A robotics laboratory needs a full-size bipedal humanoid robot for research and public demonstrations. It must stand, step, look at a visitor, speak, show by a light that it is awake, and gesture or carry a light bag with five-fingered hands. It works indoors on dry, level floors, with people beside it. Staff switch it on and try out new motions while it hangs from a two-line overhead tether, then let it stand free.

The robot carries its own energy supply. Staff must be able to exchange that supply without removing head or limbs, and to stop the robot from behind. The laboratory's charger and tether already exist. Processes and suppliers are open.

| Need | Target or limit |
|---|---|
| Yearly volume | 5 robots |
| Standing height | 1,700 mm, within 5 % |
| Width over the shoulders | at most 560 mm |
| Mass | at most 45 kg |
| Reach, shoulder joint to fingertip | at least 600 mm |
| Load in each hand | 1.5 kg (15 N): arm hanging, forearm level, or straight arm held out sideways |
| Short loads while stepping | 65 N m at a knee, 100 N m fore and aft at a hip |
| Supply | 48 V nominal; 1.5 h at a mean of 350 W |
| Charger | 54.6 V, 5 A, two-pole GX16 plug |
| Tether | 500 N on each line |
| Emergency stop | category 1 of IEC 60204-1; drives without power within 2.5 s |

The designer's answer:

**What standing on bent legs costs**

1. **Proportions.** I make shin and thigh 350 mm each. With the knee bent 36.5°, the heights add up to 1,710 mm; with straight legs, to 1,745 mm. The bent stance leaves travel for balance, but the knee then works all the time.

2. **The knee's load.** My mass estimate is 51 kg. In that stance the knee is 350 × sin 17° = 102 mm ahead of the ankle. On one leg, with both hands loaded and the shin's own 3 kg left out, it needs 51 kg × 9.81 × 0.102 m = 51 N m. This sizes the leg drives, together with the brief's 65 and 100 N m. Each kilogram of brakes above the knee will add 1 N m, and the knee is rated at only 51 N m there, so with the brakes it falls short for a long stand on one leg. It needs a stronger motor or a longer lever, and then its motor's heat must be tested on one leg with the brakes fitted.

**Legs that push and pull**

3. **Cylinders, not drums on the joints.** A size 17 strain-wave drive peaks at 54 N m, below the knee's 65, and is 79 mm long where the thigh has 60 mm between its plates. A larger one fits worse. An electric ball-screw cylinder 57 mm square lies along the thigh instead, one for the hip and one for the knee.

4. **The large cylinder.** A frameless 1.2 N m motor (3.4 peak) turns a 16 × 5 screw. At 90 % efficiency the force is 2π × 0.9 × 1.2 / 5 = 1.36 kN, or 3.85 kN at the peak.

| Joint | Lever | Rated | Peak |
|---|---|---|---|
| Knee, straight | 23.5 mm | 32 N m | 90 N m |
| Knee at 36.5° | 37.9 mm | 51 N m | 146 N m |
| Knee at 90° | 33.7 mm | 46 N m | 130 N m |
| Hip pitch at 70° | 27.7 mm | 38 N m | 107 N m |

   Each joint turns on two pivot bearings of 4 kN static rating. At the knee they carry at most 3.85 + 0.5 kN together, or 2.2 kN each; uneven sharing is to be tested.

5. **Hip, ankle and waist.** A smaller cylinder, 44 mm square, gives 1.7 kN at its peak with a 3 mm lead. One across the pelvis rolls each hip: 0.60 kN × 75 mm = 45 N m rated. Two behind each shin work a bushed cross, together for pitch and opposed for roll. They give about 50 N m in the stance, which holds the loaded robot's 530 N up to 95 mm ahead of the ankle. Two more move the waist in the same way. Hip and waist yaw use strain-wave joints with a 40 × 65 mm crossed roller bearing, because the leg's and trunk's tilting moments pass through them.

**Arms inside a 560 mm width**

6. **Shoulder.** The pitch drive points inward under the hood, so the shoulders measure 502 mm. Pointing outward from the same face it would make 2 × (190 + 33 + 79) = 604. For raising the arm sideways, a drive on the roll axis would stand 79 mm behind the rear yoke, 43 mm beyond the back shell. A small cylinder under the armpit avoids that. At 90° it has a 34 mm lever and gives 0.60 × 34.4 = 21 N m. The straight arm needs 15 N × 0.613 m + 3.5 kg × 9.81 × 0.24 m = 17 N m.

7. **Elbow.** Size 14 strain-wave drives twist the upper arm and bend the elbow, rated at 7.8 N m. With the forearm level, the load takes 15 × 0.361 = 5.4 N m. That leaves 2.4 N m for forearm and hand.

8. **Hands.** Tendons from the forearm would have to cross two wrist pivots, and each bend of the wrist would pull on them. Each digit therefore has a micro cylinder in the hand: 70 N × 5.5 mm = 0.39 N m. Crossed links curl the outer segments.

**Energy, stopping and hanging**

9. **Battery.** A charger of 54.6 V means 13 lithium cells in series. The task takes 350 W × 1.5 h = 525 Wh. A pack of 48 V and 12 Ah holds 576 Wh; 10 Ah would hold 480.

10. **Stop.** The button on the back tells the computer to brake the limbs and lower the body. A separate timer opens the contactor 1.9 s later, whatever the computer does. A brake resistor takes the returned energy. I fit no joint brakes, to save mass, so without power the robot sinks into its tether or folds. That could crush someone beside it: the leg and waist cylinders need spring-applied brakes that hold the crouch, yet open by hand if someone is caught. Their size and mass are still to be worked out, and so is their room, as the hip cylinders have no length to spare. Until a test shows that it then stays up, it stays on the tether. Urethane buffers end every ball-screw cylinder's stroke.

11. **Tether eyes.** The lines pull across bolts that run through the rear shoulder yoke. Fixed eye bolts are rated along their thread, so I use M8 swivel hoist rings, rated 300 kg in any direction.

**Making five a year**

No piece repays a mould or die.

- Laser-cut aluminium plates, mostly 8 mm, carry thighs, shins, ribs and shoulders. Bearing seats and pockets are milled afterwards, and all edges are broken by 0.3 mm. Where a plate at the shoulder fits over two dowels, one hole is a slot 0.3 mm longer: two round holes would bind once their spacing was 0.02 mm out. Of these, the plates of foot, shin, lumbar column and shoulder joint are 7075-T6, the others 6061-T6.
- Hip and elbow yokes, crosses, the ankle block and the 12 mm pelvis plates are milled. Inside corners get radii that a cutter can leave.
- Drive housings, hubs, rods and flanges are turned, with bearing seats and motor bores on one axis.
- Covers, head, palms and finger segments are printed in PA12 powder, with walls mostly 2.5 to 3.5 mm. Finger pin holes are reamed, those that turn to 2.05 mm. At 2.02 a pin at its upper limit, 2.008 mm, would have 0.012 mm of play, and warmth can take about 0.01 of that; 2.05 keeps at least 0.03. Thin slivers on the elbow cuffs are trimmed and sanded.
- Motors, reducers, ball screws, bearings, rod ends, neck and forearm servos, micro cylinders, thigh drivers, battery, computer and camera are bought.

**Cables across 41 driven axes**

- Supply and bus run in one jacket from drive to drive. Each small cylinder and strain-wave joint has one plug, and no loose wire lies inside it. The thigh cylinders take their phase and encoder wires through a grommet.
- Seven drive outlets each have their own CAN pair: one a limb, one for the trunk, two for the hips' yaw and roll.
- Thigh drivers and leg boards sit on the outer faces of the thigh plates. The drivers are boxed, but a key or a bag's clasp could short a bare board and burn someone, so each board has a printed cover, held by the board's own screws. The covers reach 60 mm from the leg's middle, which leaves 158 − 2 × 60 = 38 mm between the legs, against 34 mm between the feet. Over the driver's box a slot of 57.5 − 54 = 3.5 mm stays open, and a key's blade could enter there or beside the plugs, so silicone foam tape fills these gaps. A rubber cap, not in the model yet, must shut the plug that stays free on each outer board. The boards' cooling under the covers is to be tested.
- Encoders count 46 motor turns without power, so the built drives know their angles at switch-on.

**Assembly and service**

1. Build and run every cylinder and strain-wave joint on the bench.
2. Join pelvis spine, waist cross, lumbar column and chest base; add the waist cylinders.
3. Build each leg, closing the second thigh plate over its cylinders. Plug each thigh driver to its leg board before the board's cover goes on. Hang both legs between the pelvis plates, then fit the guards and the roll cylinders.
4. Add ribs, battery shelf, neck deck and back panel.
5. Hang the arms between the shoulder yokes.
6. Lay the cables, and only then slide in the battery. Fit neck and head with their leads, and close the covers.

To exchange the battery, take off the chest shell (four screws), part the speaker's lead at its plug, undo four screws under the shelf and pull the pack forward. It reconnects blind at the end of its rails.

**Check against the brief**

The model below still lacks the brakes, a stronger knee drive, battery cells of more capacity, cooler drive boards, longer cables, keyed plugs, the leg boards' rubber caps and a plug in the speaker's lead, and isn't released until it has them. Its mass waits for the laboratory's answer.

| Target | Verdict |
|---|---|
| 5 a year | The processes suit it, as no piece needs a mould or die; hours per robot and delivery times are to be worked out |
| Stand, step, look, speak, signal by light | To be tested: drives, inertial sensor, camera, speaker and light strip are fitted |
| Height | Met: 1,710 mm standing, 1,745 straight, within 1,615 to 1,785 |
| Shoulder width | Met: 502 mm with hanging arms, about 510 with the arms slightly out, of 560 allowed |
| Mass 45 kg | **Missed:** about 51 kg by estimate, and the brakes come on top. Will the laboratory accept this? If not, plates and housings must lose at least 6 kg and the brakes' mass, and be calculated anew |
| Reach | Met: 230 + 270 + 13 + 88 + 95 = 696 mm, against 600 |
| 1.5 kg, arm hanging | To be tested on the printed fingers |
| 1.5 kg, forearm level | To be tested once the cooler drive boards are in: almost no elbow margin |
| 1.5 kg, arm sideways | Not shown yet: the sum gives 21 against 17 N m, but the drive board must first be able to hold it; heat to be tested after that |
| Knee 65, hip 100 N m | Knee drive met over the whole range, at least 90 N m. Hip drive to be tested: at 70° the calculated 107 N m leaves only 7 %. Structure to be tested |
| 1.5 h at 350 W | To be tested: the nominal capacity gives 1.6 h, which leaves little for ageing and for charge that cannot be used. Aged by a tenth, the pack holds 518 Wh against 525, so it needs cells of more capacity |
| Charger | Plug and voltage met: two-pole GX16 socket, 13 × 4.2 V = 54.6 V. The pack's data sheet must allow the 5 A |
| Tether | Rings met, 2.9 kN against 500 N; yoke and frame to be tested; use short, slightly elastic lines |
| Stop | Timer set to 1.9 s; to be tested |
| Battery exchange | To be tested: head and limbs stay on, but the speaker's lead to the chest shell still needs its plug in line and a loop of slack |

**What I accept, and what is still open**

- Hip pitch ends at 70° and shoulder pitch at 60°. The robot cannot sit upright, squat deeply or lift a straight arm forward to the horizontal.
- The thumb's housing lies across the palm. The hand hooks a bag but does not close round a large bottle.
- On the tether, the head must not be turned aside and tipped back at once. New motions are tried out there, so this stays open: the neck's control must bar that pose, or a spreader must hold the lines clear of the head.
- The drive boards' transistors run over their limit by estimate. Until that is cured, the rated torques of the small cylinders and strain-wave joints are not proven as continuous. The boards need transistors with lower losses or a heat path into the cap, proven at rated torque.
- Some cables are short or bend too tightly, and two power-board plugs can be swapped. A limb could fail or move wrongly beside someone: these cables need longer, wider runs, and the plugs different keys.
- The encoder's pin numbers must be checked before boards are ordered.
- The dowel pairs at pelvis, hips, waist, knees and elbows, and those inside all strain-wave joints, still have two round holes, which bind once their spacing is 0.02 mm out. They must be held closer than that, or get a slot too.

design.py (build123d, millimetres) builds the pieces and their assembly, and ends with product, the parts list, where each made piece names the folder of its shop programs. Part 1 of 6:

FILE: design.py
"""A full-size humanoid. x is its left, -y its front, z up. Each piece is drawn in the frame of its link
whose origin is the joint that carries it; limbs hang along -z."""
import math
from collections import defaultdict
from contextlib import contextmanager
from functools import cache
from types import SimpleNamespace as Sizes

from build123d import *


# ---- Skeleton
HIP_X = 79  # each leg from the middle
ANKLE_Y, ANKLE_Z = -6, 55
SHIN, THIGH = 350, 350
HIP_DROP = 85  # pitch axis under the roll axis
WAIST = (0, 7, 100)  # waist cross, from the middle of the hip roll axes
CHEST = (0, -27, 495)  # middle of the shoulder line, from the waist cross
WAIST_YAW_Y = -13
SHOULDER_X = 190
SHOULDER_DROP, SHOULDER_OUT = 22, 6  # pitch axis under the roll axis and arm outside it
UPPER_ARM, FOREARM = 230, 270
NECK = (0, 16, 43)  # face of the neck servo's flange, from the shoulder line
NECK_HEIGHT = 74

# ---- Pose as it stands, in degrees from upright with hanging arms and the palms forward
SHIN_LEAN, THIGH_LEAN = 17, 19.5
POSE = defaultdict(float, {
    "neck yaw": -7,
    **{f"{side} {joint}": angle for side in ("left", "right") for joint, angle in (
        ("hip pitch", THIGH_LEAN), ("knee", THIGH_LEAN + SHIN_LEAN), ("ankle pitch", SHIN_LEAN))},
    "left shoulder roll": 14, "left shoulder pitch": 3, "left arm twist": 15, "left elbow": 3, "left forearm twist": -79, "left wrist pitch": -4, "left wrist yaw": -4,
    "right shoulder roll": 12, "right shoulder pitch": 2, "right arm twist": 22, "right elbow": 5, "right forearm twist": -55, "right wrist pitch": 4, "right wrist yaw": -4,
})
# Wrist pitch and yaw together reach about 15 each, and the ankle rolls less at full pitch
# A leg rolls fully inward only with the other swung out, and a hanging arm meets the chest before its range ends
RANGE = {"hip roll": (-20, 30), "hip yaw": (-15, 30), "hip pitch": (-25, 70), "knee": (0, 90), "ankle pitch": (-20, 45), "ankle roll": (-20, 20),
         "waist roll": (-10, 10), "waist pitch": (-10, 18), "waist yaw": (-45, 45), "neck yaw": (-60, 60), "neck pitch": (-25, 25),
         "shoulder roll": (-5, 90), "shoulder pitch": (-30, 60), "arm twist": (-45, 45), "elbow": (0, 100), "forearm twist": (-110, 60),
         "wrist pitch": (-30, 30), "wrist yaw": (-30, 30), "curl": (0, 80)}

# ---- Screws: ISO coarse pitch, clearance hole, cap head, key
# Machine screws are of class 10.9 or 12.9. They and the fine threads of the drives are set with thread locker, which is not drawn
PITCH = {2: 0.4, 2.5: 0.45, 3: 0.5, 4: 0.7, 5: 0.8, 6: 1, 8: 1.25, 10: 1.5}
CLEARANCE = {2: 2.4, 2.2: 2.6, 2.5: 2.9, 2.9: 3.4, 3: 3.4, 4: 4.5, 5: 5.5, 6: 6.6}
HEAD = {2: 3.8, 2.2: 4.2, 2.5: 4.5, 2.9: 5.5, 3: 5.5, 4: 7, 5: 8.5, 6: 10}
KEY = {2: 1.5, 2.5: 2, 3: 2.5, 4: 3, 5: 4, 6: 5}
PILOT = {2.2: 1.7, 2.9: 2.3}  # for thread-forming screws in nylon
SUNK_HEAD = 2.24  # ISO 10642 head, in diameters
DRILL_POINT = 0.3  # length of a 118 degree point, in diameters
LEAD_IN = 0.4
WALL, SHELL_WALL = 2.5, 3  # printed covers, and the chest's shells
SEAM = 0.5
GLUE_GAP = 0.05  # round a pin or bush that is glued in
SLIP = 0.02  # play of a dowel or spigot in the piece that it locates
DOWEL_SLOT = 0.3  # how much longer the second hole of a dowel pair at the shoulder is
TONGUE, TONGUE_PLAY = 3, 0.05  # how deep a faced plate's edge lies in its groove, and its play there

X, Y, Z = Vector(1, 0, 0), Vector(0, 1, 0), Vector(0, 0, 1)
CUT, KEEP = Mode.SUBTRACT, Mode.INTERSECT
BOTH = (1, -1)


class Screws:
    """A set of equal screws: where their heads seat, the way they are driven, and the thickness that they pass before the thread."""

    def __init__(self, kind, d, length, grip, way, seats):
        self.kind, self.d, self.length, self.grip, self.way, self.seats = kind, d, length, grip, way, [Vector(p) for p in seats]
        self.name = {"cap": f"Cap screw M{d}x{length}", "sunk": f"Countersunk screw M{d}x{length}", "button": f"Button screw M{d}x{length}",
                     "tapping": f"Tapping screw {d}x{length}"}[kind]

    def mirrored(self, side=-1):
        """The set for the other side of x = 0."""
        return Screws(self.kind, self.d, self.length, self.grip, flip(self.way, side), [flip(p, side) for p in self.seats])

    def seen_from(self, place):
        """The set in the frame of a piece that stands at place."""
        back = place.inverse()
        return Screws(self.kind, self.d, self.length, self.grip, turned_by(back, self.way), [moved_by(back, p) for p in self.seats])


class Dowels:
    """A set of equal dowels: where they cross the joint, the way into the piece that they are pressed into, and how deep they sit there."""

    def __init__(self, d, length, deep, way, spots):
        self.d, self.length, self.deep, self.way, self.spots = d, length, deep, way, [Vector(p) for p in spots]
        self.name = f"Dowel {d}x{length}"

    def mirrored(self, side=-1):
        return Dowels(self.d, self.length, self.deep, flip(self.way, side), [flip(p, side) for p in self.spots])

    def seen_from(self, place):
        back = place.inverse()
        return Dowels(self.d, self.length, self.deep, turned_by(back, self.way), [moved_by(back, p) for p in self.spots])


def flip(point, side):
    x, y, z = point
    return Vector(side * x, y, z)


def moved_by(place, point):
    return (place * Location(Vector(point))).position


def turned_by(place, way):
    return moved_by(place, way) - place.position


def polar(radius, angle):
    return radius * math.cos(math.radians(angle)), radius * math.sin(math.radians(angle))


def circle_of(diameter, count, first=45):
    return [polar(diameter / 2, first + k * 360 / count) for k in range(count)]


def aim(origin, z_dir, x_dir=None):
    """A place whose z looks along z_dir; x as near to x_dir as it can be."""
    z_dir = Vector(z_dir).normalized()
    x_dir = Vector(x_dir) if x_dir is not None else X if abs(z_dir.X) < 0.9 else Y
    return Location(Plane(Vector(origin), x_dir=x_dir - z_dir * x_dir.dot(z_dir), z_dir=z_dir))


# ---- Bearings, eyes and boards
BEARING_FLANGE, INNER_PROUD = 1.5, 0.5  # the shim ring beside a flanged bearing is drawn as part of its inner ring
PLATE_GRIP = 0.02  # N7 seat of a flanged bearing in an aluminium plate


def bearing(name, bore, outside, width, grams, flange=0):
    return Sizes(name=name, bore=bore, outside=outside, width=width, grams=grams, flange=flange, seat=outside - PLATE_GRIP)


PIVOT = bearing("sealed, flanged full-complement ball bearing for rocking pivots, C0 4 kN,", 12, 28, 8, 26, flange=31)
SHOULDER_BEARING = bearing("flanged thin ball bearing F6807-2RS", 35, 47, 7, 30, flange=50)
TAIL = bearing("ball bearing MR115-2Z", 5, 11, 4, 1.5)
CROSS_PIN = 8
PIN_GRIP = 0.02  # a dowel's hole is reamed so much under its size
PIN_SEAT = CROSS_PIN - PIN_GRIP
CLAMP_GAP = 0.15  # a clamped outer ring stands so far out of its seat: more than the 0.12 by which it may be narrow
END_PLAY = 0.05  # of a ring that is only shut in
BUSH = Sizes(outside=10, length=6.5, flange=15, collar=1)
# A thin nut (flats, nut) locks each rod end at any angle. Its two cone spacers are drawn as part of its ball, and its stud is cut short
EYE_M8 = Sizes(name="M8", bore=8, head=22, width=9, ball=16, sleeve=10.5, span=20, neck=8, seat=16, stud=10, flats=13, nut=4, grams=(21, 12))
EYE_M6 = Sizes(name="M6", bore=6, head=18, width=6.5, ball=13.5, sleeve=8, span=16, neck=6, seat=13, stud=8, flats=10, nut=3, grams=(11, 7))
MICRO_EYE = Sizes(bore=3, head=17, width=3.6, ball=11, sleeve=4.6, span=20, neck=5, seat=10)
WASHER = 1.6  # ISO 7089 M6
EYE_OFF = WASHER + EYE_M6.span / 2  # a small eye's middle from its plate; the washer spreads the sleeve's load
MAGNET = Sizes(d=6, height=2.5)
BOARD = 1.6
MAGNET_NOSE = 9  # only this much of a rotor comes near the board; the rest stays more than 6 from it
# No wire lies inside a drive: three pins on the stator enter receptacles in the board as the cap goes on, and supply and bus plug in through the housing's wall
DRIVE_BOARD = Sizes(d=36, holes=(-14, 14), hole=2.2, post=5, stand=2, receptacle=1.5, phases=[polar(16.2, 21 * k - 90) for k in (-1, 0, 1)], mouth=16.3)
PHASE_PIN = 0.9  # it runs 2.5 into its receptacle; what lies inside is not drawn
# Molex Pico-Lock 2.0, four poles. Its boot grips in the window; lift: the boot's middle over the board's face
DRIVE_PLUG = Sizes(width=12, thick=1.8, window=6, run=4.5, lift=2.4, grip=0.04, proud=1)
STATOR_RIM, AIR_GAP = 1.6, 0.5
GROMMET = Sizes(hole=10, bore=8.5, lip=1)  # for two cables
TERMINAL_RADIUS = 19  # a large cylinder's wires end at its board's rim
LOCK_PIN = Sizes(d=3, length=5)
GUIDE_PLAY = 0.1  # of a push rod in its nose
RUN_OUT = 1.6  # of the fine threads on the tubes
BELL_PLAY = 0.6  # of a push rod in its drawn tube; nut and nose guide it
WRAP_LENGTH = 26
SCREW_EFFICIENCY, GEAR_EFFICIENCY = 0.9, 0.7


def motor(outside, stack, gap, bore, winding, rated, peak, rpm, grams, pins=0):
    """Wound to order; torque goes with the stack's volume, from the stock 40 x 8 (0.1 N m) and 50 x 14 (0.42 N m). pins: how far its phase pins reach along z, if it has any."""
    return Sizes(outside=outside, stack=stack, gap=gap, bore=bore, winding=winding, rated=rated, peak=peak, rpm=rpm, grams=grams, pins=pins)


# ---- Ball-screw cylinders. Stations from the rear eye: back and front of the housing, stator stack, lip and shoulder of the bearing,
#      root of the tube, home of the nut. flats: across the push rod
SMALL = Sizes(name="Small", eye=EYE_M6, side=44, corner=4, back=21, front=100, flange=0, stack=32, lip=63, shoulder=79, root=80, home=80, magnet=26.5, set_screw=61.5, cable=27,
              motor=motor(40, 26, 25, 17, 3.5, 0.32, 0.9, 4500, (135, 42), -3.3), bearing=bearing("double-row angular ball bearing 3200-2RS", 10, 30, 14, 50), journal=14,
              screw=12, nut=24, nut_length=18, nut_thread=18, bell=10, rod=18, bore=28, tube=38, thread=36, nose_d=41, nose=16, guide=8, bolts=17.5, nut_grams=50,
              flats=15, abutment=25, collar=20, buffer=22)
LARGE = Sizes(name="Large", eye=EYE_M8, side=57, corner=7, back=26, front=115, flange=13, stack=44, lip=90, shoulder=112, root=114, home=114, magnet=32.3, set_screw=88, cable=32,
              motor=motor(50, 40, 34, 24, 4, 1.2, 3.4, 3800, (320, 130)), bearing=bearing("double-row angular ball bearing 3301-2RS", 12, 37, 19, 95), journal=30,
              screw=16, nut=30, nut_length=24, nut_thread=24, bell=12, rod=22, bore=35, tube=42, thread=40, nose_d=45, nose=26, guide=10, bolts=22.5, nut_grams=105,
              flats=19, abutment=31, collar=24, buffer=28)
for size in (SMALL, LARGE):
    corners = [(a * size.bolts, b * size.bolts) for a in BOTH for b in BOTH]
    size.cap_screws = Screws("cap", 3, 12, size.back - size.eye.seat - 3, Z, [(u, v, size.eye.seat + 3) for u, v in corners])
    size.board_screws = Screws("cap", 2, 6, BOARD, -Z, [(x, 0, size.back + DRIVE_BOARD.stand + BOARD) for x in DRIVE_BOARD.holes])
    size.flange_screws = Screws("cap", 4, 16, 7, -Z, [(u, v, size.front + 7) for u, v in corners])
CYLINDERS = {"Short": (SMALL, 191), "Long": (SMALL, 236), "Thigh": (LARGE, 250)}  # size, and the nose's station
ROD_TIPS = {"Short": 186, "Long": 241, "Thigh": 248}  # station of the push rod's end, were the nut at home
FLUTES = Sizes(x=18, width=3, deep=0.8)  # along the front of the large motor housing
FLANGE_SPIGOT = 46  # centres a large cylinder's flange, and so its tube and nose, in a recess that is bored with the bearing's seat
SCREWS = {"Short": ("Short", 3), "Long": ("Long", 4), "Shoulder": ("Long", 3), "Thigh": ("Thigh", 5)}  # the cylinder that each ball screw fits, and its lead
THRUST_RING = 35  # DIN 988 25 x 35 x 1, between a small cylinder's tube and its bearing
# Urethane buffers behind the nut and in front of it stop each joint just outside its range: hip pitch at -26 and 70.4, hip roll at -20.2 and 30.5, knee at -2 and 92,
# ankle at -25 and 48, waist at -13 and 22, shoulder roll at -6 and 91
BUFFERS = {"Hip": (6, 4), "Roll": (4, 4), "Knee": (27, 5), "Calf": (31, 18), "Waist": (23, 21), "Shoulder": (13, 4)}

# ---- Strain-wave joints. Stations from the mounting face: cup, circular spline, wave generator's hub, stator stack, back of the housing
# Pilots, bolt circles and bores are those of the stock cup sets 14 and 17; the input hub lies inside the cup, to keep the joint short
CUP_BOSS, WAVE_HUB = 3.5, 6
BEARING_GRIP, BOND_GAP = 0.005, 0.025  # on the diameter: a k5 journal, and a seat for retaining compound
CUP_BORE, SPIGOT, DISC_BORE, DISC_SINK = 11, 2, 8.5, 2
MOTOR_PILOT = 3  # the gear housing reaches so far over the motor housing
GEAR_RATIO = 100
SIZE_17 = Sizes(name="Size 17", frame="Size 17", outside=69, plate=8, flange=38, output=25, mount=62, bearing=bearing("sealed crossed roller bearing", 30, 55, 10, 120), cup=12, boss=27, cup_circle=19,
                teeth=43.2, spline=33.5, width=6.5, spline_d=60, tie_circle=54, hub=43, shaft=bearing("ball bearing 688-2Z", 8, 16, 5, 4), stack=52, magnet=68, back=76, length=79,
                motor=motor(46, 13, 30, 22, 3.5, 0.33, 0.93, 3500, (100, 34), 3.3), tie=50, spline_holes=12, cable=70, rated=24, peak=54, grams=(75, 30, 45))
SIZE_14 = Sizes(name="Size 14", frame="Size 14", outside=56, plate=6, flange=33, output=24, mount=48.5, bearing=bearing("sealed crossed roller bearing", 25, 41, 8, 50), cup=10, boss=23, cup_circle=17,
                teeth=35.6, spline=28.5, width=6, spline_d=50, tie_circle=44, hub=36.5, shaft=bearing("ball bearing MR126-2Z", 6, 12, 4, 2), stack=43.5, magnet=57, back=65, length=68,
                motor=motor(38, 11, 25, 18, 2.8, 0.12, 0.35, 3500, (66, 21), 3.5), tie=45, spline_holes=6, cable=59, rated=7.8, peak=28, grams=(45, 18, 27))
# Hips and waist: the gear and motor of size 17 on a larger bearing and flange, for the moments of leg and trunk
HEAVY = Sizes(**{**vars(SIZE_17), "frame": "Heavy", "outside": 79, "flange": 48, "output": 34, "mount": 72, "bearing": bearing("sealed crossed roller bearing", 40, 65, 10, 150)})
HEAVY_BOLTS = [(u * 9, v * 13) for u in BOTH for v in BOTH]
for size in (SIZE_17, SIZE_14, HEAVY):
    size.deck = size.bearing.width - DISC_SINK  # where flange and disc meet
    size.tail = size.deck - TAIL.width - END_PLAY
    size.mount_screws = Screws("sunk", 3, size.plate + 6, size.plate, Z, [(u, v, -size.plate) for u, v in circle_of(size.mount, 6, 30 * (size is HEAVY))])
    size.cup_dowels = Dowels(3, 12, 4.5, -Z, [(u, v, size.deck) for u, v in circle_of(size.cup_circle, 2, 30)])
    size.output_dowels = Dowels(4, 8, 4, Z, [(u, v, -size.plate - 1) for u, v in circle_of(size.output, 2, 90)])
    size.tie_screws = Screws("cap", 3, size.tie, size.length - size.spline, -Z, [(u, v, size.length) for u, v in circle_of(size.tie_circle, 6, 0)])
    size.cup_screws = Screws("cap", 3, 12, size.cup + CUP_BOSS - size.deck, -Z, [(u, v, size.cup + CUP_BOSS) for u, v in circle_of(size.cup_circle, 6, 0)])
    size.board_screws = Screws("cap", 2, 6, BOARD, Z, [(x, 0, size.back - DRIVE_BOARD.stand - BOARD) for x in DRIVE_BOARD.holes])
    size.output_screws = lambda grip, g=size: Screws("sunk", 4, grip + 6 - grip % 2, grip, Z, [(u, v, -g.plate - 1 - grip) for u, v in circle_of(g.output, 4)])
HEAVY.output_screws = lambda grip: Screws("cap", 6, 16 if grip <= 8 else 25, grip, Z, [(u, v, -HEAVY.plate - 1 - grip) for u, v in HEAVY_BOLTS])

# ---- Bought servos for neck, forearms and wrists
SERVO = Sizes(d=46, length=38, flange=28, recess=5, plate=6, output=circle_of(20, 4, 0), rated=4, peak=9, speed=200, grams=(150, 30))
SERVO.mount_screws = Screws("sunk", 3, 12, SERVO.plate, Z, [(u, v, -SERVO.plate) for u, v in circle_of(38, 4)])
MICRO = Sizes(side=16, case=104, rod=6, stroke=48, rated=80, peak=150, speed=60, grams=(62, 12))

# ---- Universal joints of ankles and waist
CROSS = Sizes(x=31.9, y=27.9, z=18, pin=16)
FORK = Sizes(inner=17, outer=25)  # the two plates of a shin and of the lumbar column
LUG = Sizes(inner=15, outer=23, top=9, floor=-22, half=12)  # the two lugs on a foot and on the pelvis
EYE_PIN = Sizes(d=12, half=28, wall=5)  # steel, pressed through the heel and the waist's horn; it carries a rod end on each face
EYE_SCREW = 25  # length of the M6 screw through a rod end's ball

# ---- Foot; the origin is the ankle
SOLE, FOOT_PLATE = 3, 5
FOOT_DECK = SOLE + FOOT_PLATE - ANKLE_Z
# y, half width, top of the skirt, half width of the top, height of the top
FOOT_ROWS = [(-140, 39, -40, 35, -35), (-128, 49, -36, 38, -25), (-108, 62, -34, 52, -21), (-84, 62, -33, 45, -13), (-44, 51, -31, 28, -1),
             (-20, 47, -30, 33, -12), (20, 57, -31, 43, -17), (84, 58, -32, 49, -19), (100, 44, -35, 36, -27)]
FOOT_OPENING = [(18, -36, 8), (32, -22, 6), (32, 34, 6), (52, 48, 5), (50, 79, 5)]
TOE_SCALLOP = Sizes(deep=1, outline=[(24, -143), (72, -143), (72, -110), (24, -110)], low=-43, high=-34)  # at each front corner
FOOT_SEAM = Sizes(front=-104, z=-33, width=0.8)  # along the flanks and round the heel, as deep as the scallops
HEEL_EYE = (EYE_PIN.half + EYE_M6.span / 2, 63, -13)
FOOT_SCREWS = Screws("sunk", 5, 14, FOOT_PLATE, Z, [(0, y, SOLE - ANKLE_Z) for y in (-76, -20, 20, 64)])
TOE_RIB = [(-LUG.outer, -30, 4.5), (-86, -32, 4), (-92, FOOT_DECK)]  # of the ankle block, under the instep
FOOT_SHELL_SCREWS = Screws("tapping", 2.9, 13, FOOT_PLATE, Z, [(-34, -96, SOLE - ANKLE_Z), (34, -96, SOLE - ANKLE_Z), (0, 88, SOLE - ANKLE_Z)])

# ---- Shin; the origin is the knee
KNEE_EYE = (0, 22, -34)
CALF_EYE = (FORK.outer + EYE_OFF, 50, -50)
SHIN_OUTLINE = [(0, 0, 21), (-8, -120, 12), (0, -SHIN, 11), (9, -110, 10), (29, -71, -9), (*CALF_EYE[1:], 9)]
SHIN_WINDOW = [(0, -52, 8), (-2, -96, 7)]
WEB = Sizes(length=150, thick=10, shin=-265, lumbar=40)
WEB_SCREWS = Screws("sunk", 5, 16, FORK.outer - FORK.inner, -X, [(FORK.outer, 0, z) for z in (12, WEB.length - 12)])
WEB_COVER_Z = (30, 125)
# z, half width, half width of the front, front, where the chamfer ends, rear edge
SHIN_ROWS = [(-330, 28, 24.5, -18, -14, 14), (-270, 29.5, 23, -23, -15, 16), (-70, 33, 21, -38, -22, 21), (-25, 36, 25, -39, -26, 14), (2, 36, 30, -35, -28, 2), (18, 36, 32, -25, -22, -14)]
DUCT = Sizes(half=9, back=62, low=-300, high=-110, wall=2)
DUCT_LID_SCREWS = Screws("tapping", 2.9, 13, DUCT.wall, -X, [(DUCT.half, DUCT.back - 5, z) for z in (-210, -294)])

# ---- Thigh; the origin is the hip's pitch axis
THIGH_PLATE = Sizes(inner=30, outer=38, pocket=4)
THIGH_OUTLINE = [(0, 0, 22), (-25, -52, 12), (-31, -190, 12), (-30, -314, 7), (28, -314, 7), (46, -180, 12), (50, -10, 10)]
THIGH_POCKETS = [[(-26, -72, 8), (-30, -186, 8), (4, -186, 8), (4, -72, 8)], [(-30, -212, 8), (-28, -258, 8), (26, -258, 8), (39, -212, 8)]]
THIGH_SCREW = Screws("cap", 4, 6, 0, -X, [(THIGH_PLATE.outer, 14, -243)])
KNEE_PLATE = Sizes(outer=46, half=36, top=-262, rim=6, pocket=3)
KNEE_PLATE_SCREWS = Screws("sunk", 5, 16, 8, -X, [(KNEE_PLATE.outer, y, z) for y, z in ((-27, -272), (27, -272), (27, -306))])
KNEE_TIE_SCREW = Screws("sunk", 5, 25, 16, -X, [(KNEE_PLATE.outer, -27, -306)])  # runs on into the bridge
KNEE_DOWELS = Dowels(5, 12, 7, -X, [(THIGH_PLATE.outer, 0, z) for z in (-274, -310)])
STUB = Sizes(d=44, shoulder=FORK.outer + BEARING_FLANGE + INNER_PROUD, pilot=14, enter=2)
STUB_SCREWS = Screws("cap", 4, 10, 5, -X, [(KNEE_PLATE.outer - KNEE_PLATE.pocket, u, v - THIGH) for u, v in circle_of(32, 4, 0)])
STUB_CENTRE_SCREW = Screws("cap", 4, 10, 5 - STUB.enter, -X, [(KNEE_PLATE.outer - KNEE_PLATE.pocket, 0, -THIGH)])
HIP_ANCHOR, KNEE_ANCHOR = (0, -16, -318), (0, 38, -36)
BRIDGE = Sizes(front=-20, back=18, top=19, shoulder=5, leg=16, toe=-9, window=13.5, mouth=12.5, pin=32, port=6, ports=[(x * 6, 3) for x in BOTH])
BRIDGE_SCREWS = Screws("sunk", 5, 16, 8, -X, [(THIGH_PLATE.outer, y, 12) for y in (-11, 4)])
BRIDGE_PLACES = [Pos(HIP_ANCHOR), Pos(KNEE_ANCHOR)]
DRIVER = Sizes(thick=16, front=-37, back=0, top=-62, bottom=-200)
DRIVER_SCREWS = Screws("sunk", 3, 10, 3, -X, [(THIGH_PLATE.outer + 3, -18, z) for z in (DRIVER.top + 5, DRIVER.bottom - 5)])
# The driver's supply leaves the board by a plug that lies flat (socket, mouth: its pins and its end), so that no lead stands out toward the other leg
LEG_BOARD = Sizes(width=46, plug=13.5, length=116, y=31, z=-128, stand=4, holes=(-52, 52), hole=3.2, socket=4, mouth=18.2, leads={"plus": -12.5, "minus": -17.5})
# Over the board, in the board's frame; plug, calf and mouth: the openings for its plugs
LEG_COVER = Sizes(front=-29, rear=26.5, half=61.5, low=-3.5, top=18, post=7, plug=(4, 23), calf=8, mouth=13)
LEG_BOARD_SCREWS = Screws("sunk", 3, 30, LEG_BOARD.stand + LEG_COVER.top, -X, [(THIGH_PLATE.outer + LEG_BOARD.stand + LEG_COVER.top, LEG_BOARD.y, LEG_BOARD.z + z) for z in LEG_BOARD.holes])

# ---- Hip yoke; the origin is the pitch axis
HIP_EYE = (0, -54, 8)
AXLE = Sizes(journal=PIVOT.bore + BEARING_GRIP, waist=13.6, seat=14)
YOKE = Sizes(inner=17, outer=THIGH_PLATE.inner - BEARING_FLANGE - INNER_PROUD, top=50, deck=42)
YAW_FACE = Pos(0, 0, YOKE.top + HEAVY.plate + 1)
YOKE_OUTLINE = [(28, YOKE.top), (-46, YOKE.top), (-63, 12, 6), (-63, -1, 6), (-47, -1, 5), (-28, 17, 5), (-15, 12, 5), (-11, -11, 10), (11, -11, 10), (13, 30, 8), (28, YOKE.deck)]
# At its front the shield curls inward toward the cowl: nose is the outside of that curl in plan, between two heights
SHIELD = Sizes(inner=55, outer=57.5, outline=[(52, 41, 2), (34, 49, 2), (-32, 49, 2), (-48, 41, 2), (-48, -14), (-45, -24, 4), (20, -56, 16), (52, -38, 26)],
               nose=[(43, -60), (57.5, -56, 11), (57.5, -42)], low=-10, high=40)
SHIELD_SCREWS = [Screws("sunk", 4, 30, SHIELD.outer - THIGH_PLATE.outer - SEAM, -X, [(SHIELD.outer, 0, 0)]),
                 Screws("sunk", 3, 35, SHIELD.outer - YOKE.outer, -X, [(SHIELD.outer, 21, 45.7)])]
# on the hip cylinder's cap: half of the cowl's section (x, toward the front), and its ends
COWL = Sizes(section=[(18, 33, 4), (31, 31, 8), (41, 19)], top=-14, bottom=25)
COWL_SCREWS = Screws("sunk", 3, 10, 33 - LARGE.side / 2, Y, [(x, -33, 21) for x in (-10, 10)])

# ---- Hip housing; the origin is on the roll axis, and x is outward
HIP = Sizes(half=38, inner=44, outer=52, deck=YOKE.top + 1 - HIP_DROP, top=92)
ROLL_EYE = (38, 75)
# The roll cylinder's post is of one piece of steel: its pilot fits the hip plate, and an M10 nut at 40 N m draws its foot down with 25 kN
POST = Sizes(d=14, flats=12, grip=8, length=20, foot=22, collar=3, pilot=12, seat=7.5, thread=10, stud=21)
POST_NUT = Sizes(bore=POST.thread, flats=16, nut=8.4, washer=(10.5, 20, 2))
HIP_PLATE_OUTLINE = [(-HIP.half, HIP.deck + 8), (50, HIP.deck + 8), (54, 10, 20), (47, HIP.top, 6), (20, HIP.top, 3), (13, 76, 10), (-22, 68, 10), (-HIP.half, 52, 6)]
HIP_PLATE_WINDOW = [(-18, 36, 10), (-8, 32, 12)]
HIP_BASE_SCREWS = Screws("sunk", 4, 18, 8, Z, [(x, y * (HIP.inner + 4), HIP.deck) for x in (-29, 29) for y in BOTH])
HIP_COVER = [(57.5, HIP.deck), (60, 10, 30), (50.5, HIP.top + 3, 7), (-5.5, HIP.top + 3, 5), (-41, 53.5)]
HIP_COVER_SCREWS = Screws("sunk", 3, 10, 3, -Z, [(29, y * (HIP.inner + 4), HIP.top + 3) for y in BOTH])
HIP_FLANK = Sizes(hole=4, holes=[(y * 31, -26) for y in BOTH], boss=6, boss_end=42)
HIP_FLANK_SCREWS = Screws("tapping", 2.2, 9.5, 0, -X, [(52.8, y * 25, 79) for y in BOTH])

# ---- Pelvis; the origin lies between the roll axes
PELVIS = Sizes(inner=HIP.outer + BEARING_FLANGE + INNER_PROUD, thick=12, top=30, ear=10)
PELVIS.outer = PELVIS.inner + PELVIS.thick
PELVIS_EYE = (129, -HIP.outer - POST.length - EYE_M6.span / 2, 73)
PELVIS_OUTLINE = [(-HIP_X, 0, PELVIS.top), (0, -50, -28), (HIP_X, 0, PELVIS.top), (141, 0, 7), (154, 30, -16), (PELVIS_EYE[0], PELVIS_EYE[2], PELVIS.ear), (107, PELVIS.top + 12, -12)]
WAIST_EYE = (HEEL_EYE[0], -43.5, 81)
SPINE_FOOT = (-16, PELVIS.top)  # its ends butt on the pelvis plates
SPINE_SCREWS = Screws("cap", 5, 25, PELVIS.thick, Y, [(x, -PELVIS.outer, z) for x in (-6, 6) for z in (0, 14)])
SPINE_DOWELS = Dowels(8, 16, 8, Y, [(0, -PELVIS.inner, z) for z in (-9, 23)])  # they take the legs' weight and roll moment
GUARD = Sizes(front=-80, outline=[(0, -33, 60), (42, -34, 60), (94, -42, 30), (120, -34, 20), (151, 0, 7), (108, 38, 22)])
GUARD_SCREWS = Screws("button", 3, 12, 4, -Z, [(x, -PELVIS.inner - PELVIS.thick / 2, PELVIS.top + 4) for x in (-45, 20, 55)])

# ---- Lumbar column; the origin is the waist cross
LUMBAR_EYE = (FORK.outer + EYE_OFF, WAIST_EYE[1] - WAIST[1], 223)
LUMBAR = Sizes(top=243, block=229, front=-62, back=-2, yaw=WAIST_YAW_Y + CHEST[1])
WAIST_FACE = Pos(0, LUMBAR.yaw, LUMBAR.top + HEAVY.plate + 1)
LUMBAR_OUTLINE = [(-11, -11, 10.9), (11, -11, 10.9), (15, 60, 30), (15, 215, 10), (LUMBAR.back, LUMBAR.top), (LUMBAR.front, LUMBAR.top), (LUMBAR.front, 214, 6), (-24, 214, 8), (-15, 170, 30)]
LUMBAR_SCREWS = Screws("sunk", 5, 16, 8, -X, [(FORK.outer, y, (LUMBAR.top + LUMBAR.block) / 2) for y in (LUMBAR.yaw, -12)])
CABLE_CLAMP = Sizes(half=FORK.inner - 0.2, z=WEB.lumbar + 50, height=10, slot=[(3.6, -1), (15.3, -1), (15.3, 7.3, 2), (8.6, 7.3, 1), (8.6, 5.3), (3.6, 5.3, 1)])
CLAMP_SCREW = Screws("cap", 3, 16, 10, -Y, [(0, WEB.thick / 2 + 10, CABLE_CLAMP.z)])

# ---- Chest frame; the origin is the middle of the shoulder line
YOKE_PLATE = Sizes(inner=68, outer=76, pocket=5, outline=[(-SHOULDER_X, 0, 34), (-80, 0, 55), (80, 0, 55), (SHOULDER_X, 0, 34), (77, 27, 20), (-77, 27, 20)])
RIB = Sizes(inner=73, outer=81, top=44)  # the two side plates
SHOULDER_ANCHOR = (RIB.outer + EYE_OFF, -26, -315)
RIB_OUTLINE = [(-68, RIB.top), (-68, -326, 12), (20, -326, 20), (68, -272, 10), (68, RIB.top)]
RIB_WINDOWS = [[(-52, -304, 6), (0, -304, 6), (0, -234, 6), (44, -234, 6), (44, -168, 6), (-52, -168, 6)], [(-50, -138, 8), (44, -138, 8), (44, 24, 8), (-50, 24, 8)]]
YOKE_SCREWS = Screws("sunk", 4, 18, 8, Y, [(x * (RIB.inner + 4), -YOKE_PLATE.outer, z) for x in BOTH for z in (38, -40)])
CHEST_BASE = Sizes(z=LUMBAR.top - CHEST[2] + 1, front=-56, back=52, notch=1, screws=(9, 26, 44), tongue=TONGUE)
CHEST_WAY = Sizes(at=(-44, 24, CHEST_BASE.z + 8), hole=16, bore=14)  # for the waist's cable
SHELF = Sizes(z=-157, front=-60, back=50, screws=(-40, 36), tongue=0)
DECK = Sizes(z=NECK[2] - SERVO.plate - 1, front=-14, back=46, screws=(-6, 38), tongue=0)
BATTERY = Sizes(half=66, front=-62, back=34, height=140, grams=2900)
BATTERY_SCREWS = Screws("sunk", 4, 12, 6, Z, [(x * 59, y, SHELF.z) for x in BOTH for y in (-48, -8)])
# The pack slides between the guide's flared rails to its end wall; a key on one rail lets it in one way only
GUIDE = Sizes(play=0.4, outer=RIB.inner - 0.3, mouth=-86, flare=12, wall=4, height=20, key=(8, 14), key_deep=3)
GUIDE_SCREWS = Screws("button", 3, 25, GUIDE.height, -Z, [(x * 69.5, y, SHELF.z + 6 + GUIDE.height) for x in BOTH for y in (-24, 16)])
# At the end of its rails the pack meets a drawer connector, which floats 0.4 on its screws and is wired before the back is closed
DOCK = Sizes(half=18, ears=26, ear=3, back=47, height=16, nose=(15, 8, 5), lead_in=1.5, floor=SHELF.z + 6 + GUIDE.height)  # nose: half width, length, half height
DOCK_SCREWS = Screws("tapping", 2.9, 13, DOCK.ear, -Z, [(x * 22, 41, DOCK.floor + DOCK.ear) for x in BOTH])
BATTERY_NOTCH = 70  # half its width, in the front yoke
# The tether pulls across the bolts, so its eyes are M8 swivel hoist rings, which fold and turn into the pull. Off the tether they hang down behind the yoke
HOIST_EYE = Sizes(thread=8, shank=22, foot=26, base=3, bush=10, flats=12, head=5, swivel=15, lugs=(29, 16), play=0.1, bar=10, hole=30, knuckle=11, pin=6, pin_tip=7.5, height=71,
                  spots=[(x * 125, YOKE_PLATE.outer, 20) for x in BOTH])
HOIST_EYE.pivot = HOIST_EYE.base + HOIST_EYE.play + HOIST_EYE.swivel / 2
# ISO 7040 nut of class 10 on a hardened ISO 7089 washer; the ring's bolt is tightened into it at 30 N m
HOIST_NUT = Sizes(bore=HOIST_EYE.thread, flats=13, nut=6.8, crown=12.2, height=9.2, washer=(8.4, 16, 1.6))
PANEL = Sizes(thick=4, low=-266, high=-60)
PANEL_SCREWS = Screws("cap", 3, 10, PANEL.thick, -Y, [(x * (RIB.inner + 4), YOKE_PLATE.inner + PANEL.thick, z) for x in BOTH for z in (-70, -256)])
PANEL_FACE = YOKE_PLATE.inner + PANEL.thick
COMPUTER = Sizes(width=104, height=80, depth=32, z=-112)
COMPUTER_SCREWS = Screws("cap", 3, 8, PANEL.thick, Y, [(x * 44, YOKE_PLATE.inner, COMPUTER.z + z * 32) for x in BOTH for z in BOTH])
POWER_BOARD = Sizes(width=100, height=80, x=-18, z=-212, holes=[(u * 44, v * 34) for u in BOTH for v in BOTH], limb_pitch=15.7, studs=(-3, 17), socket_y=-35,
                    hips={"left": 0, "right": 17.5}, brake=(42, -21.5),
                    sockets={"computer": -34, "stop button": -23, "right hand": -11, "neck": 4, "left hand": 15, "coil": 31})
POWER_SCREWS = Screws("cap", 3, 10, BOARD + LEG_BOARD.stand, -Y, [(POWER_BOARD.x + u, PANEL_FACE + LEG_BOARD.stand + BOARD, POWER_BOARD.z + v) for u, v in POWER_BOARD.holes])
CONTACTOR = Sizes(x=52, z=-212, width=30, height=44, depth=30)
CONTACTOR_SCREWS = Screws("cap", 3, 8, PANEL.thick, Y, [(CONTACTOR.x, YOKE_PLATE.inner, CONTACTOR.z + z * 16) for z in BOTH])
RESISTOR = Sizes(x=66, z=-130, width=20, length=58, body=40, depth=14, ear=2)  # takes the braking energy
RESISTOR_SCREWS = Screws("cap", 3, 6, RESISTOR.ear, -Y, [(RESISTOR.x, PANEL_FACE + RESISTOR.ear, RESISTOR.z + z * 24.5) for z in BOTH])
IMU_SCREWS = Screws("cap", 3, 12, 8, -Z, [(x * 12, 40, CHEST_BASE.z + 16) for x in BOTH])
BACK_FACE = 112
# The controls on the back
STOP_BUTTON = Sizes(at=(60, BACK_FACE, -284), hole=22.3)
POWER_BUTTON = Sizes(at=(-67, BACK_FACE, -88), hole=16.2, thread=16, shank=15, head=18, deep=26)
CHARGE_SOCKET = Sizes(at=(67, BACK_FACE - SHELL_WALL, -88), hole=16.2)
PANEL_WAYS = [(unit.at[0], PANEL_FACE, unit.at[2]) for unit in (POWER_BUTTON, CHARGE_SOCKET)]
SPEAKER = Sizes(d=50, depth=18, z=-192)

# ---- Chest skin. z, then corners of the left half from the front round to the back
CHEST_FACE = -102
CHEST_ROWS = [(-446, [(5, -96, 4), (44, -88, 9), (65, -60, 9), (65, 28, 9), (40, 54, 9)]),
              (-420, [(6, CHEST_FACE, 4), (60, -88, 9), (77, -62, 9), (77, 34, 9), (46, 62, 9)]),
              (-365, [(52, CHEST_FACE, 4), (86, -90, 9), (99, -66, 9), (99, 46, 9), (60, 78, 9)]),
              (-312, [(96, CHEST_FACE, 4), (110, -94, 9), (118, -72, 9), (118, 70, 9), (82, BACK_FACE, 9)]),
              (-70, [(96, CHEST_FACE, 4), (111, -94, 9), (120, -72, 9), (118, 70, 9), (82, BACK_FACE, 9)])]
BACK_TOP = (-30, [(70, -80, 4), (90, -76, 9), (100, -60, 9), (100, 62, 9), (74, 81, 9)])
# the bulge over each shoulder cylinder: z, x of its ridge, front and rear where it meets the side
POD_ROWS = [(-326, 117, -48, 0), (-304, 124, -62, 14), (-270, 136, -72, 26), (-138, 151, -78, 30)]
ARMPIT = [(104, -20), (105, -76, 20), (124, -102), (170, -112), (170, -20)]
CHEST_SPLIT, BELLY_SPLIT = -26, (22, -392)
BIB_ROWS = [(CHEST_ROWS[-1][0], 104, CHEST_FACE), (-56, 104, CHEST_FACE + 1), (6, 101, -91), (35, 74, -85)]  # z, half width, front
BREASTPLATE = Sizes(proud=3, outline=[(33, -226, 3), (42, -214, 3), (71, 6), (72, 35)], hole=2, holes=[(0, -32), (-32, -66), (32, -66), (0, -99)])
GRILLE = Sizes(pitch=10.5, low=-213, rows=9, largest=7, smallest=2)
CHEST_SCREWS = Screws("sunk", 3, 12, 5, -X, [(RIB.outer + 5, -60, z) for z in (-280, -150)])
BACK_SCREWS = Screws("sunk", 3, 12, 5, -X, [(RIB.outer + 5, 56, z) for z in (-225, -128)])
# x, height of the edges, of the shoulders and of the crown
COLLAR_ROWS = [(0, 47, 65, 71), (77, 47, 65, 70), (156, 39.5, 61, 66)]
COLLAR_SCREWS = Screws("sunk", 3, 12, 5, -Z, [(x * (RIB.inner + 4), y, RIB.top + 5) for x in BOTH for y in (-30, 22)])

# ---- Neck and head; the head's origin is the pitch axis
NECK_ROWS = [(1, 41, -50, 42), (20, 41, -50, 42), (38, 39, -38, 40), (50, 39, -36, 40), (62, 39, -40, 40)]  # z, half width, front, back
NECK_SLOPE = [(-12, NECK_ROWS[-1][0]), (26, 50.5), (60, 50.5), (60, 70), (-12, 70)]  # the nape lies lower, under the skull
THROAT = Sizes(deep=1, outline=[(5, 12), (5, 36, 12), (20, 52, 1), (0, 44, 8)])  # a forked groove down the front
NECK_EYE, HEAD_EYE = (0, 55, NECK_HEIGHT - 14), (0, 55, 125)
NECK_LUG, NECK_PIN, NECK_HOLE, NECK_SLOT = 12, 6, 108, 92
NECK_FLOOR = 8
# The cylinder's lug is the end of a web that runs through the neck's wall to its floor and to one cheek of the pitch pin
NECK_WEB = Sizes(front=8, top=44, foot=[(33, NECK_FLOOR), (33, 29)], back=[(38, 54, 8)])
EYE_BUSH = Sizes(d=7, length=7.5, lug=7)  # carries a micro cylinder's screw in a printed lug
NECK_WAY = Sizes(inner=26, outer=37)  # radii between which the cables pass
NECK_SCREWS = Screws("cap", 3, 16, NECK_FLOOR + 2, -Z, [(u, v, NECK_FLOOR + 2) for u, v in SERVO.output])
JAW = -11
# y, bottom, top, half width, how much narrower at the bottom
HEAD_ROWS = [(-86, -44, 162, 49, 7), (-58, -44, 174, 56, 8), (-24, -42, 186, 64, 10), (12, -32, 193, 71, 13), (46, -12, 192, 75, 14), (76, 7, 183, 74, 12), (99, 26, 168, 69, 9),
             (114, 46, 152, 61, 6), (123, 64, 136, 50, 4), (128, 79, 121, 38, 2), (130, 91, 109, 23, 1)]
HEAD_FULLNESS = 0.81  # how far a section reaches into the corners of its box; an ellipse has 0.71
FACE = Sizes(axis=140, profile=[(-66, -30), (-80, 80), (-61, 200)])
LIGHT = Sizes(front=(-78, -6.5), tip=(77, 123), height=11, point=2.5, tape=4, tape_thick=1.6, tape_end=62)
LENSES = Sizes(z=147, x=(-32.5, 0, 32.5), d=11, barrel=10, front=(-70, -73, -70))  # the barrels end just inside the face
CAMERA = Sizes(width=80, height=22, front=-59, back=-42)
CAMERA_SCREWS = Screws("tapping", 2.9, 16, 10, Y, [(x, CAMERA.back - 10, LENSES.z - 4) for x in (-17, 17)])
FACE_CATCH = Sizes(spots=[(x * 41, -66, 85) for x in BOTH], boss=10, pocket=6.3, enter=1)  # the face's magnets enter the skull's pockets
HEAD_FLOOR, HEAD_FRAME, HEAD_FRONT, SKULL_WALL = 14, 34, -46, 3.5
SKULL_SCREWS = Screws("tapping", 2.9, 13, 4, Y, [(x * (HEAD_FRAME - 6), HEAD_FRONT - 4, HEAD_FLOOR + 4) for x in BOTH])  # behind the face

# ---- Shoulder; the origin is on the roll axis, and x is outward
CHEEK = Sizes(inner=36, outer=44, end=41)
SHOULDER_FACE = CHEEK.end - SIZE_17.plate
SHOULDER_CRANK = polar(70, 139)
SHOULDER_EYE = (SHOULDER_CRANK[0], EYE_OFF - CHEEK.inner, SHOULDER_CRANK[1])
CHEEK_OUTLINE = [(0, 0, 21), (CHEEK.end - 2, -18, 3), (CHEEK.end - 2, 18, 3), (SHOULDER_EYE[0], SHOULDER_EYE[2], 7)]
CHEEK_SCREWS = Screws("sunk", 4, 16, 8, Y, [(SHOULDER_FACE + 4, -CHEEK.outer, z) for z in (-6, 6)])
CHEEK_DOWELS = Dowels(4, 16, 8, Y, [(SHOULDER_FACE + 4, -CHEEK.inner, z) for z in (-15, 15)])
TRUNNION = Sizes(d=40, shoulder=YOKE_PLATE.inner - BEARING_FLANGE - INNER_PROUD, end=YOKE_PLATE.outer + 1, pilot=12, enter=5, bore=8.5)
TRUNNION_SCREWS = Screws("sunk", 4, 16, 8, -Y, [(x, -CHEEK.inner, 0) for x in (-12, 12)])
HOOD = Sizes(face=TRUNNION.end + 6, cap=34, inner=-12, bend=43, side=61, flat=50, low=-22, high=33, bevel=9, radii=[(-66, 38), (-44, 55), (-26, 60.5)])
HOOD_SCREWS = Screws("sunk", 4, 14, HOOD.face + 0.5 - TRUNNION.end, Y, [(u, -HOOD.face - 0.5, v) for u, v in circle_of(26, 4, 0)])

# ---- Upper arm; the origin is on the pitch axis, and x is outward
ARM_PLATE = Sizes(inner=CHEEK.end - SHOULDER_OUT + 1, outer=CHEEK.end - SHOULDER_OUT + 9, half=22, waist=19)
ARM_RIBS = Sizes(inner=8, outer=12.5, height=8, top=-44, bottom=-160)  # they make the arm plate a channel
ELBOW_YOKE = Sizes(inner=31, outer=37, radius=33, deck=36, top=43)
TWIST_FACE = ELBOW_YOKE.top + SIZE_14.plate + 1 - UPPER_ARM
TWIST_OUTPUT = Pos(0, 0, ELBOW_YOKE.top + SIZE_14.plate + 1)  # the same face, from the elbow
ARM_BASE_SCREWS = Screws("sunk", 3, 16, 8, -X, [(ARM_PLATE.outer, y, TWIST_FACE - 3) for y in (-15, 0, 15)])
ARM_HEEL = Sizes(thick=6, height=16)  # it takes the elbow's moment into the arm plate
ARM_HEEL_SCREWS = Screws("sunk", 3, 14, 8, -X, [(ARM_PLATE.outer, y, TWIST_FACE + 11) for y in (-13, 13)])
ARM_SECTION = [(11, -45, 6), (39, -34, 12), (47.5, -21, 6), (47.5, 21, 6), (39, 34, 12), (14, 43, 10)]
ARM_SCOOP = [(-47, -102), (-18, -76, 14), (-16, -30)]
ARM_COVER = Sizes(top=-37, bottom=TWIST_FACE - SIZE_14.plate, tongue=6, front=(-32, -155), rear=(-32, -131))

# ---- Elbow and forearm; the origin is the elbow, and x is outward
FORK_PLATE = Sizes(outer=ELBOW_YOKE.outer + 1, inner=-ELBOW_YOKE.outer - 4.5, thick=5, half=22)  # 1.5 clear of the drive's screw heads
LEAD_NOTCH = Sizes(d=12, reach=30.5, turn=120)  # in the yoke's inner cheek: the drive's plug and cables pass it
WRIST_SERVO_FACE = -82
FORK_SCREWS = [(y, WRIST_SERVO_FACE - 3) for y in (-14, 14)]
CUFF = Sizes(inner=FORK_PLATE.inner - FORK_PLATE.thick - WALL, outer=46, bulge=54, half=42, bottom=-92, window=39, sill=-54, clear=103)
CUFF_SCREWS = Screws("button", 3, 6, WALL, X, [(CUFF.inner, u, v) for u, v in circle_of(34, 4)])
FOREARM_TOP = WRIST_SERVO_FACE - SERVO.plate - 1
FOREARM_FRAME = Sizes(inner=15, outer=21, half=8, bar=10)
FOREARM_SCREWS = Screws("cap", 3, 16, FOREARM_FRAME.bar, Z, [(x, 0, FOREARM_TOP - FOREARM_FRAME.bar) for x in (-10, 10)])
WRIST_ANCHOR = (18, -FOREARM_FRAME.half - MICRO_EYE.span / 2, -146)
CONVERTER = Sizes(half=22, length=32, thick=10, z=-172)  # makes the 12 V of one wrist and hand
CONVERTER_SCREWS = Screws("cap", 3, 16, CONVERTER.thick, -Y, [(x * WRIST_ANCHOR[0], FOREARM_FRAME.half + CONVERTER.thick, CONVERTER.z + x * 11) for x in BOTH])
# z, then corners of the left half from the palm side round to the back
FOREARM_ROWS = [(-258.5, [(23.5, -41, 3), (36, -33, 8), (34, -9, 3), (33, 12, 8), (20, 24, 10)]),
                (-180, [(25, -43, 3), (37, -31, 8), (37, -9, 3), (36, 16, 8), (22, 29, 10)]),
                (-146, [(28, -44, 3), (39, -31, 8), (41, -9, 3), (40, 24, 8), (24, 40, 10)]),
                (-93, [(30, -44, 3), (40, -31, 8), (42, -9, 3), (40, 24, 8), (24, 39, 10)])]
FOREARM_SLIT = [(-27, -157), (-32, -190, 90), (-32, -260), (-11, -260), (-17, -195, 90)]  # a pointed arch over each wrist cylinder
FOREARM_COVER_SCREWS = Screws("sunk", 3, 8, 3, -Y, [((FOREARM_FRAME.inner + FOREARM_FRAME.outer) / 2, FOREARM_FRAME.half + 3, z) for z in (-112, -236)])
INSERTS = {"short": [(14, -134, 4), (17, -120, 4), (26, -113, 4), (25, -101, 4)], "long": [(13, -253, 4), (14, -212, 30), (24, -146, 4)]}
INSERT = Sizes(thick=2.2, sunk=0.8, groove=0.7, width=1.2, rings={"short": (3, 6), "long": (3, 6, 8.8)})
FOREARM_DIMPLE = Sizes(d=7, x=24, z=-123)

# ---- Wrist and hand; the hand's origin is its yaw pivot, and x is the thumb's side
WRIST_DROP, WRIST_PIN = 13, 4
WRIST_CROSS = Sizes(x=FOREARM_FRAME.inner - 0.1, y=7, lug=16)
HAND_EYE = (23, -WRIST_CROSS.lug - MICRO_EYE.span / 2, 0)
PALM = Sizes(half=43, front=-14.5, seam=-12.3, back=13, knuckles=-88, gallery=40)
PALM_SCREWS = Screws("tapping", 2.2, 9.5, PALM.seam - PALM.front, Y, [(x, PALM.front, z) for x, z in ((-28, -18.5), (28, -18.5), (21, -35), (0, -54), (-22, -75.5), (22, -75.5))])
COVER_TAB = Sizes(half=5, thick=2, top=-4.5, bottom=-20)  # of the palm's cover, over the wrist's lug
PALM_HEEL = Sizes(height=2.5, ridge=[(-35, -33, 3), (-22, -53, 6), (-8, -60, 3)])  # it rims the hollow of the palm
TAB_SCREW = Screws("tapping", 2.2, 6.5, COVER_TAB.thick, Y, [(0, -WRIST_CROSS.lug - COVER_TAB.thick, -8)])
FINGER_X, FINGER_SPLAY = (-33, -11, 11, 33), (-2, -1, 1, 2)
THUMB = Sizes(at=(30, -25, -59), out=52, roll=10)

# ---- Fingers; each piece's origin is the pin that carries it. Pins are (y, z)
PHALANX = (42, 28, 25)
FINGER = Sizes(half=7.5, fork=5, slot=1, pin=2, link=1.5, seat=1.96, bore=2.05)  # each pin is pressed into a reamed seat and runs in a reamed bore
PAD = Sizes(thick=1, finger=(10, 12), palm=(72, 8), palm_z=-68)  # rubber, on the gripping faces
PROXIMAL_FORM, TIP_FORM = (8, -PHALANX[0] - 8, 9, 1), (-7.8, -PHALANX[2], 7, 2)  # start, end, half depth, taper
PUSH_PIN, FIXED_PIN, MOVING_PIN = (-5.5, -4.6), (3.9, -3.2), (-4.2, -3.9)
FINGER_ANCHOR = (-5.5, 58)
FINGER_MOTOR = Sizes(side=12, start=5, end=44, rod=4, rated=70, peak=120, speed=12, grams=(17, 3))
KNUCKLE_SCREWS = Screws("tapping", 2.2, 9.5, 3.5, -Y, [(0, 11.5, z) for z in (18, 50)])
THUMB_SCREWS = Screws("tapping", 2.2, 6.5, 2, -Y, [(0, 10, p.Z) for p in KNUCKLE_SCREWS.seats])  # from inside the palm's cover

# ================================================================ Sketches and features

def outline(corners):
    """A face through (u, v) corners; a third number rounds that corner."""
    points, runs = [Vector(c[0], c[1]) for c in corners], []
    for k, corner in enumerate(corners):
        here, radius = points[k], corner[2] if len(corner) > 2 else 0
        back, on = (points[k - 1] - here).normalized(), (points[(k + 1) % len(points)] - here).normalized()
        half = math.radians(back.get_angle(on)) / 2
        if radius:
            run = radius / math.tan(half)
            runs.append((here + back * run, here + (back + on).normalized() * (radius / math.sin(half) - radius), here + on * run))
        else:
            runs.append((here,))
    return joined(runs)


def joined(runs):
    """A face from arcs (three points) and corners (one point), with straight lines between them."""
    edges = []
    for run, following in zip(runs, runs[1:] + runs[:1]):
        if len(run) == 3:
            edges.append(Edge.make_three_point_arc(*run))
        if (run[-1] - following[0]).length > 1e-5:
            edges.append(Edge.make_line(run[-1], following[0]))
    return Face(Wire(edges))


def belt(circles):
    """A face whose edge runs anticlockwise round (u, v, radius) circles; a negative radius is a hollow."""
    normals = [math.atan2(b[1] - a[1], b[0] - a[0]) - math.acos((a[2] - b[2]) / math.dist(a[:2], b[:2])) for a, b in zip(circles, circles[1:] + circles[:1])]
    runs = []
    for k, (u, v, radius) in enumerate(circles):
        start, sweep = normals[k - 1], (normals[k] - normals[k - 1]) % math.tau - math.tau * (radius < 0)
        runs.append(tuple(Vector(u + radius * math.cos(start + sweep * t), v + radius * math.sin(start + sweep * t)) for t in (0, 0.5, 1)))
    return joined(runs)


def disc(diameter, u=0, v=0):
    return Face(Wire.make_circle(diameter / 2, Plane((u, v, 0))))


def rect(u0, u1, v0, v1, radius=0):
    return outline([(u0, v0, radius), (u1, v0, radius), (u1, v1, radius), (u0, v1, radius)])


def square(side, radius=0):
    return rect(-side / 2, side / 2, -side / 2, side / 2, radius)


def symmetric(half):
    """All corners of an outline, from those with u >= 0."""
    return [*half, *((-c[0], *c[1:]) for c in reversed(half) if c[0])]


def prism(axis, face, start, end, mode=Mode.ADD, at=Location()):
    """Extrudes a sketch along x (u, v are y, z), y (x, z) or z (x, y)."""
    start, end = sorted((start, end))
    plane = {"x": Plane.YZ.offset(start), "y": Plane.XZ.offset(-end), "z": Plane.XY.offset(start)}[axis]
    extrude(face.moved(at * plane.location), amount=end - start, dir=turned_by(at, plane.z_dir), mode=mode)


def block(x0, x1, y0, y1, z0, z1, mode=Mode.ADD, at=Location()):
    prism("z", rect(x0, x1, y0, y1), z0, z1, mode, at)


def half_section(corners):
    """The sketch of a round piece from (radius, z) corners; a third number chamfers that corner."""
    points, spots = [Vector(c[0], 0, c[1]) for c in corners], []
    for k, corner in enumerate(corners):
        sides = (points[k - 1], points[(k + 1) % len(points)])
        spots += [points[k] + (p - points[k]).normalized() * corner[2] for p in sides] if len(corner) > 2 else [points[k]]
    return Face(Wire.make_polygon(spots))


def turn(corners, mode=Mode.ADD, at=Location()):
    revolve(half_section(corners).moved(at), Axis(at.position, turned_by(at, Z)), mode=mode)


def ring(bore, outside, z0, z1, mode=Mode.ADD, at=Location()):
    turn([(bore / 2, z0), (outside / 2, z0), (outside / 2, z1), (bore / 2, z1)], mode, at)


def bored(corners, spots, way):
    """Cuts holes of one (radius, depth) profile."""
    tool = Solid.revolve(half_section(corners), 360, Axis.Z)
    add([tool.moved(aim(p, way)) for p in spots], mode=CUT)


def holes(diameter, spots, way, depth, lead_in=0):
    """Through holes; lead_in chamfers the mouth."""
    mouth = [(diameter / 2 + lead_in, 0), (diameter / 2, lead_in)] if lead_in else [(diameter / 2, 0)]
    bored([(0, 0), *mouth, (diameter / 2, depth), (0, depth)], spots, way)


def drilled(diameter, spots, way, depth):
    """Blind holes that end in the drill's point."""
    bored([(0, 0), (diameter / 2, 0), (diameter / 2, depth), (0, depth + DRILL_POINT * diameter)], spots, way)


def clear(screws, above=0):
    """Clearance holes for a set of screws, with room for the heads so far above their seats."""
    r, deep = CLEARANCE[screws.d] / 2, screws.grip + 0.01
    head = SUNK_HEAD * screws.d / 2 if screws.kind == "sunk" else HEAD[screws.d] / 2 + 0.5
    seat = [(head, 0), (r, head - r)] if screws.kind == "sunk" else [(head, 0), (r, 0)] if above else [(r, 0)]
    bored([(0, -above), *([(head, -above)] if above else []), *seat, (r, deep), (0, deep)], screws.seats, screws.way)


def tap(screws, through=0):
    """Tapped holes for a set of screws (pilot holes for thread-forming ones); through: the wall that they run right through."""
    mouths, reach = [p + screws.way * screws.grip for p in screws.seats], screws.length - screws.grip
    if screws.kind == "tapping":
        return holes(PILOT[screws.d], mouths, screws.way, through or reach + 0.8)
    if through:
        return holes(screws.d, mouths, screws.way, through)
    r, pitch = screws.d / 2, PITCH[screws.d]
    core, thread = round(screws.d - pitch, 1) / 2, reach + 2 * pitch
    bored([(0, 0), (r, 0), (r, thread), (core, thread), (core, thread + 2 * pitch), (0, thread + 2 * pitch + 2 * DRILL_POINT * core)], mouths, screws.way)


def dowel_seats(dowels, through=0):
    """Reamed holes that the dowels are pressed into; through: the wall that they run right through."""
    if through:
        return holes(dowels.d - PIN_GRIP, dowels.spots, dowels.way, through)
    r, deep = (dowels.d - PIN_GRIP) / 2, dowels.deep + 0.2
    core = dowels.d / 2 - 0.1
    bored([(0, 0), (r, 0), (r, deep), (core, deep), (core, deep + 0.5), (0, deep + 0.5 + 2 * DRILL_POINT * core)], dowels.spots, dowels.way)


def dowel_holes(dowels, wall, slot=0):
    """Reamed holes in the piece that slips over the dowels; slot: how much longer the second of two is, toward the first."""
    r = (dowels.d + SLIP) / 2
    holes(2 * r, dowels.spots[:1] if slot else dowels.spots, -dowels.way, wall)
    if slot:
        first, second = dowels.spots
        prism("z", belt([(-slot / 2, 0, r), (slot / 2, 0, r)]), 0, wall, CUT, aim(second, -dowels.way, first - second))
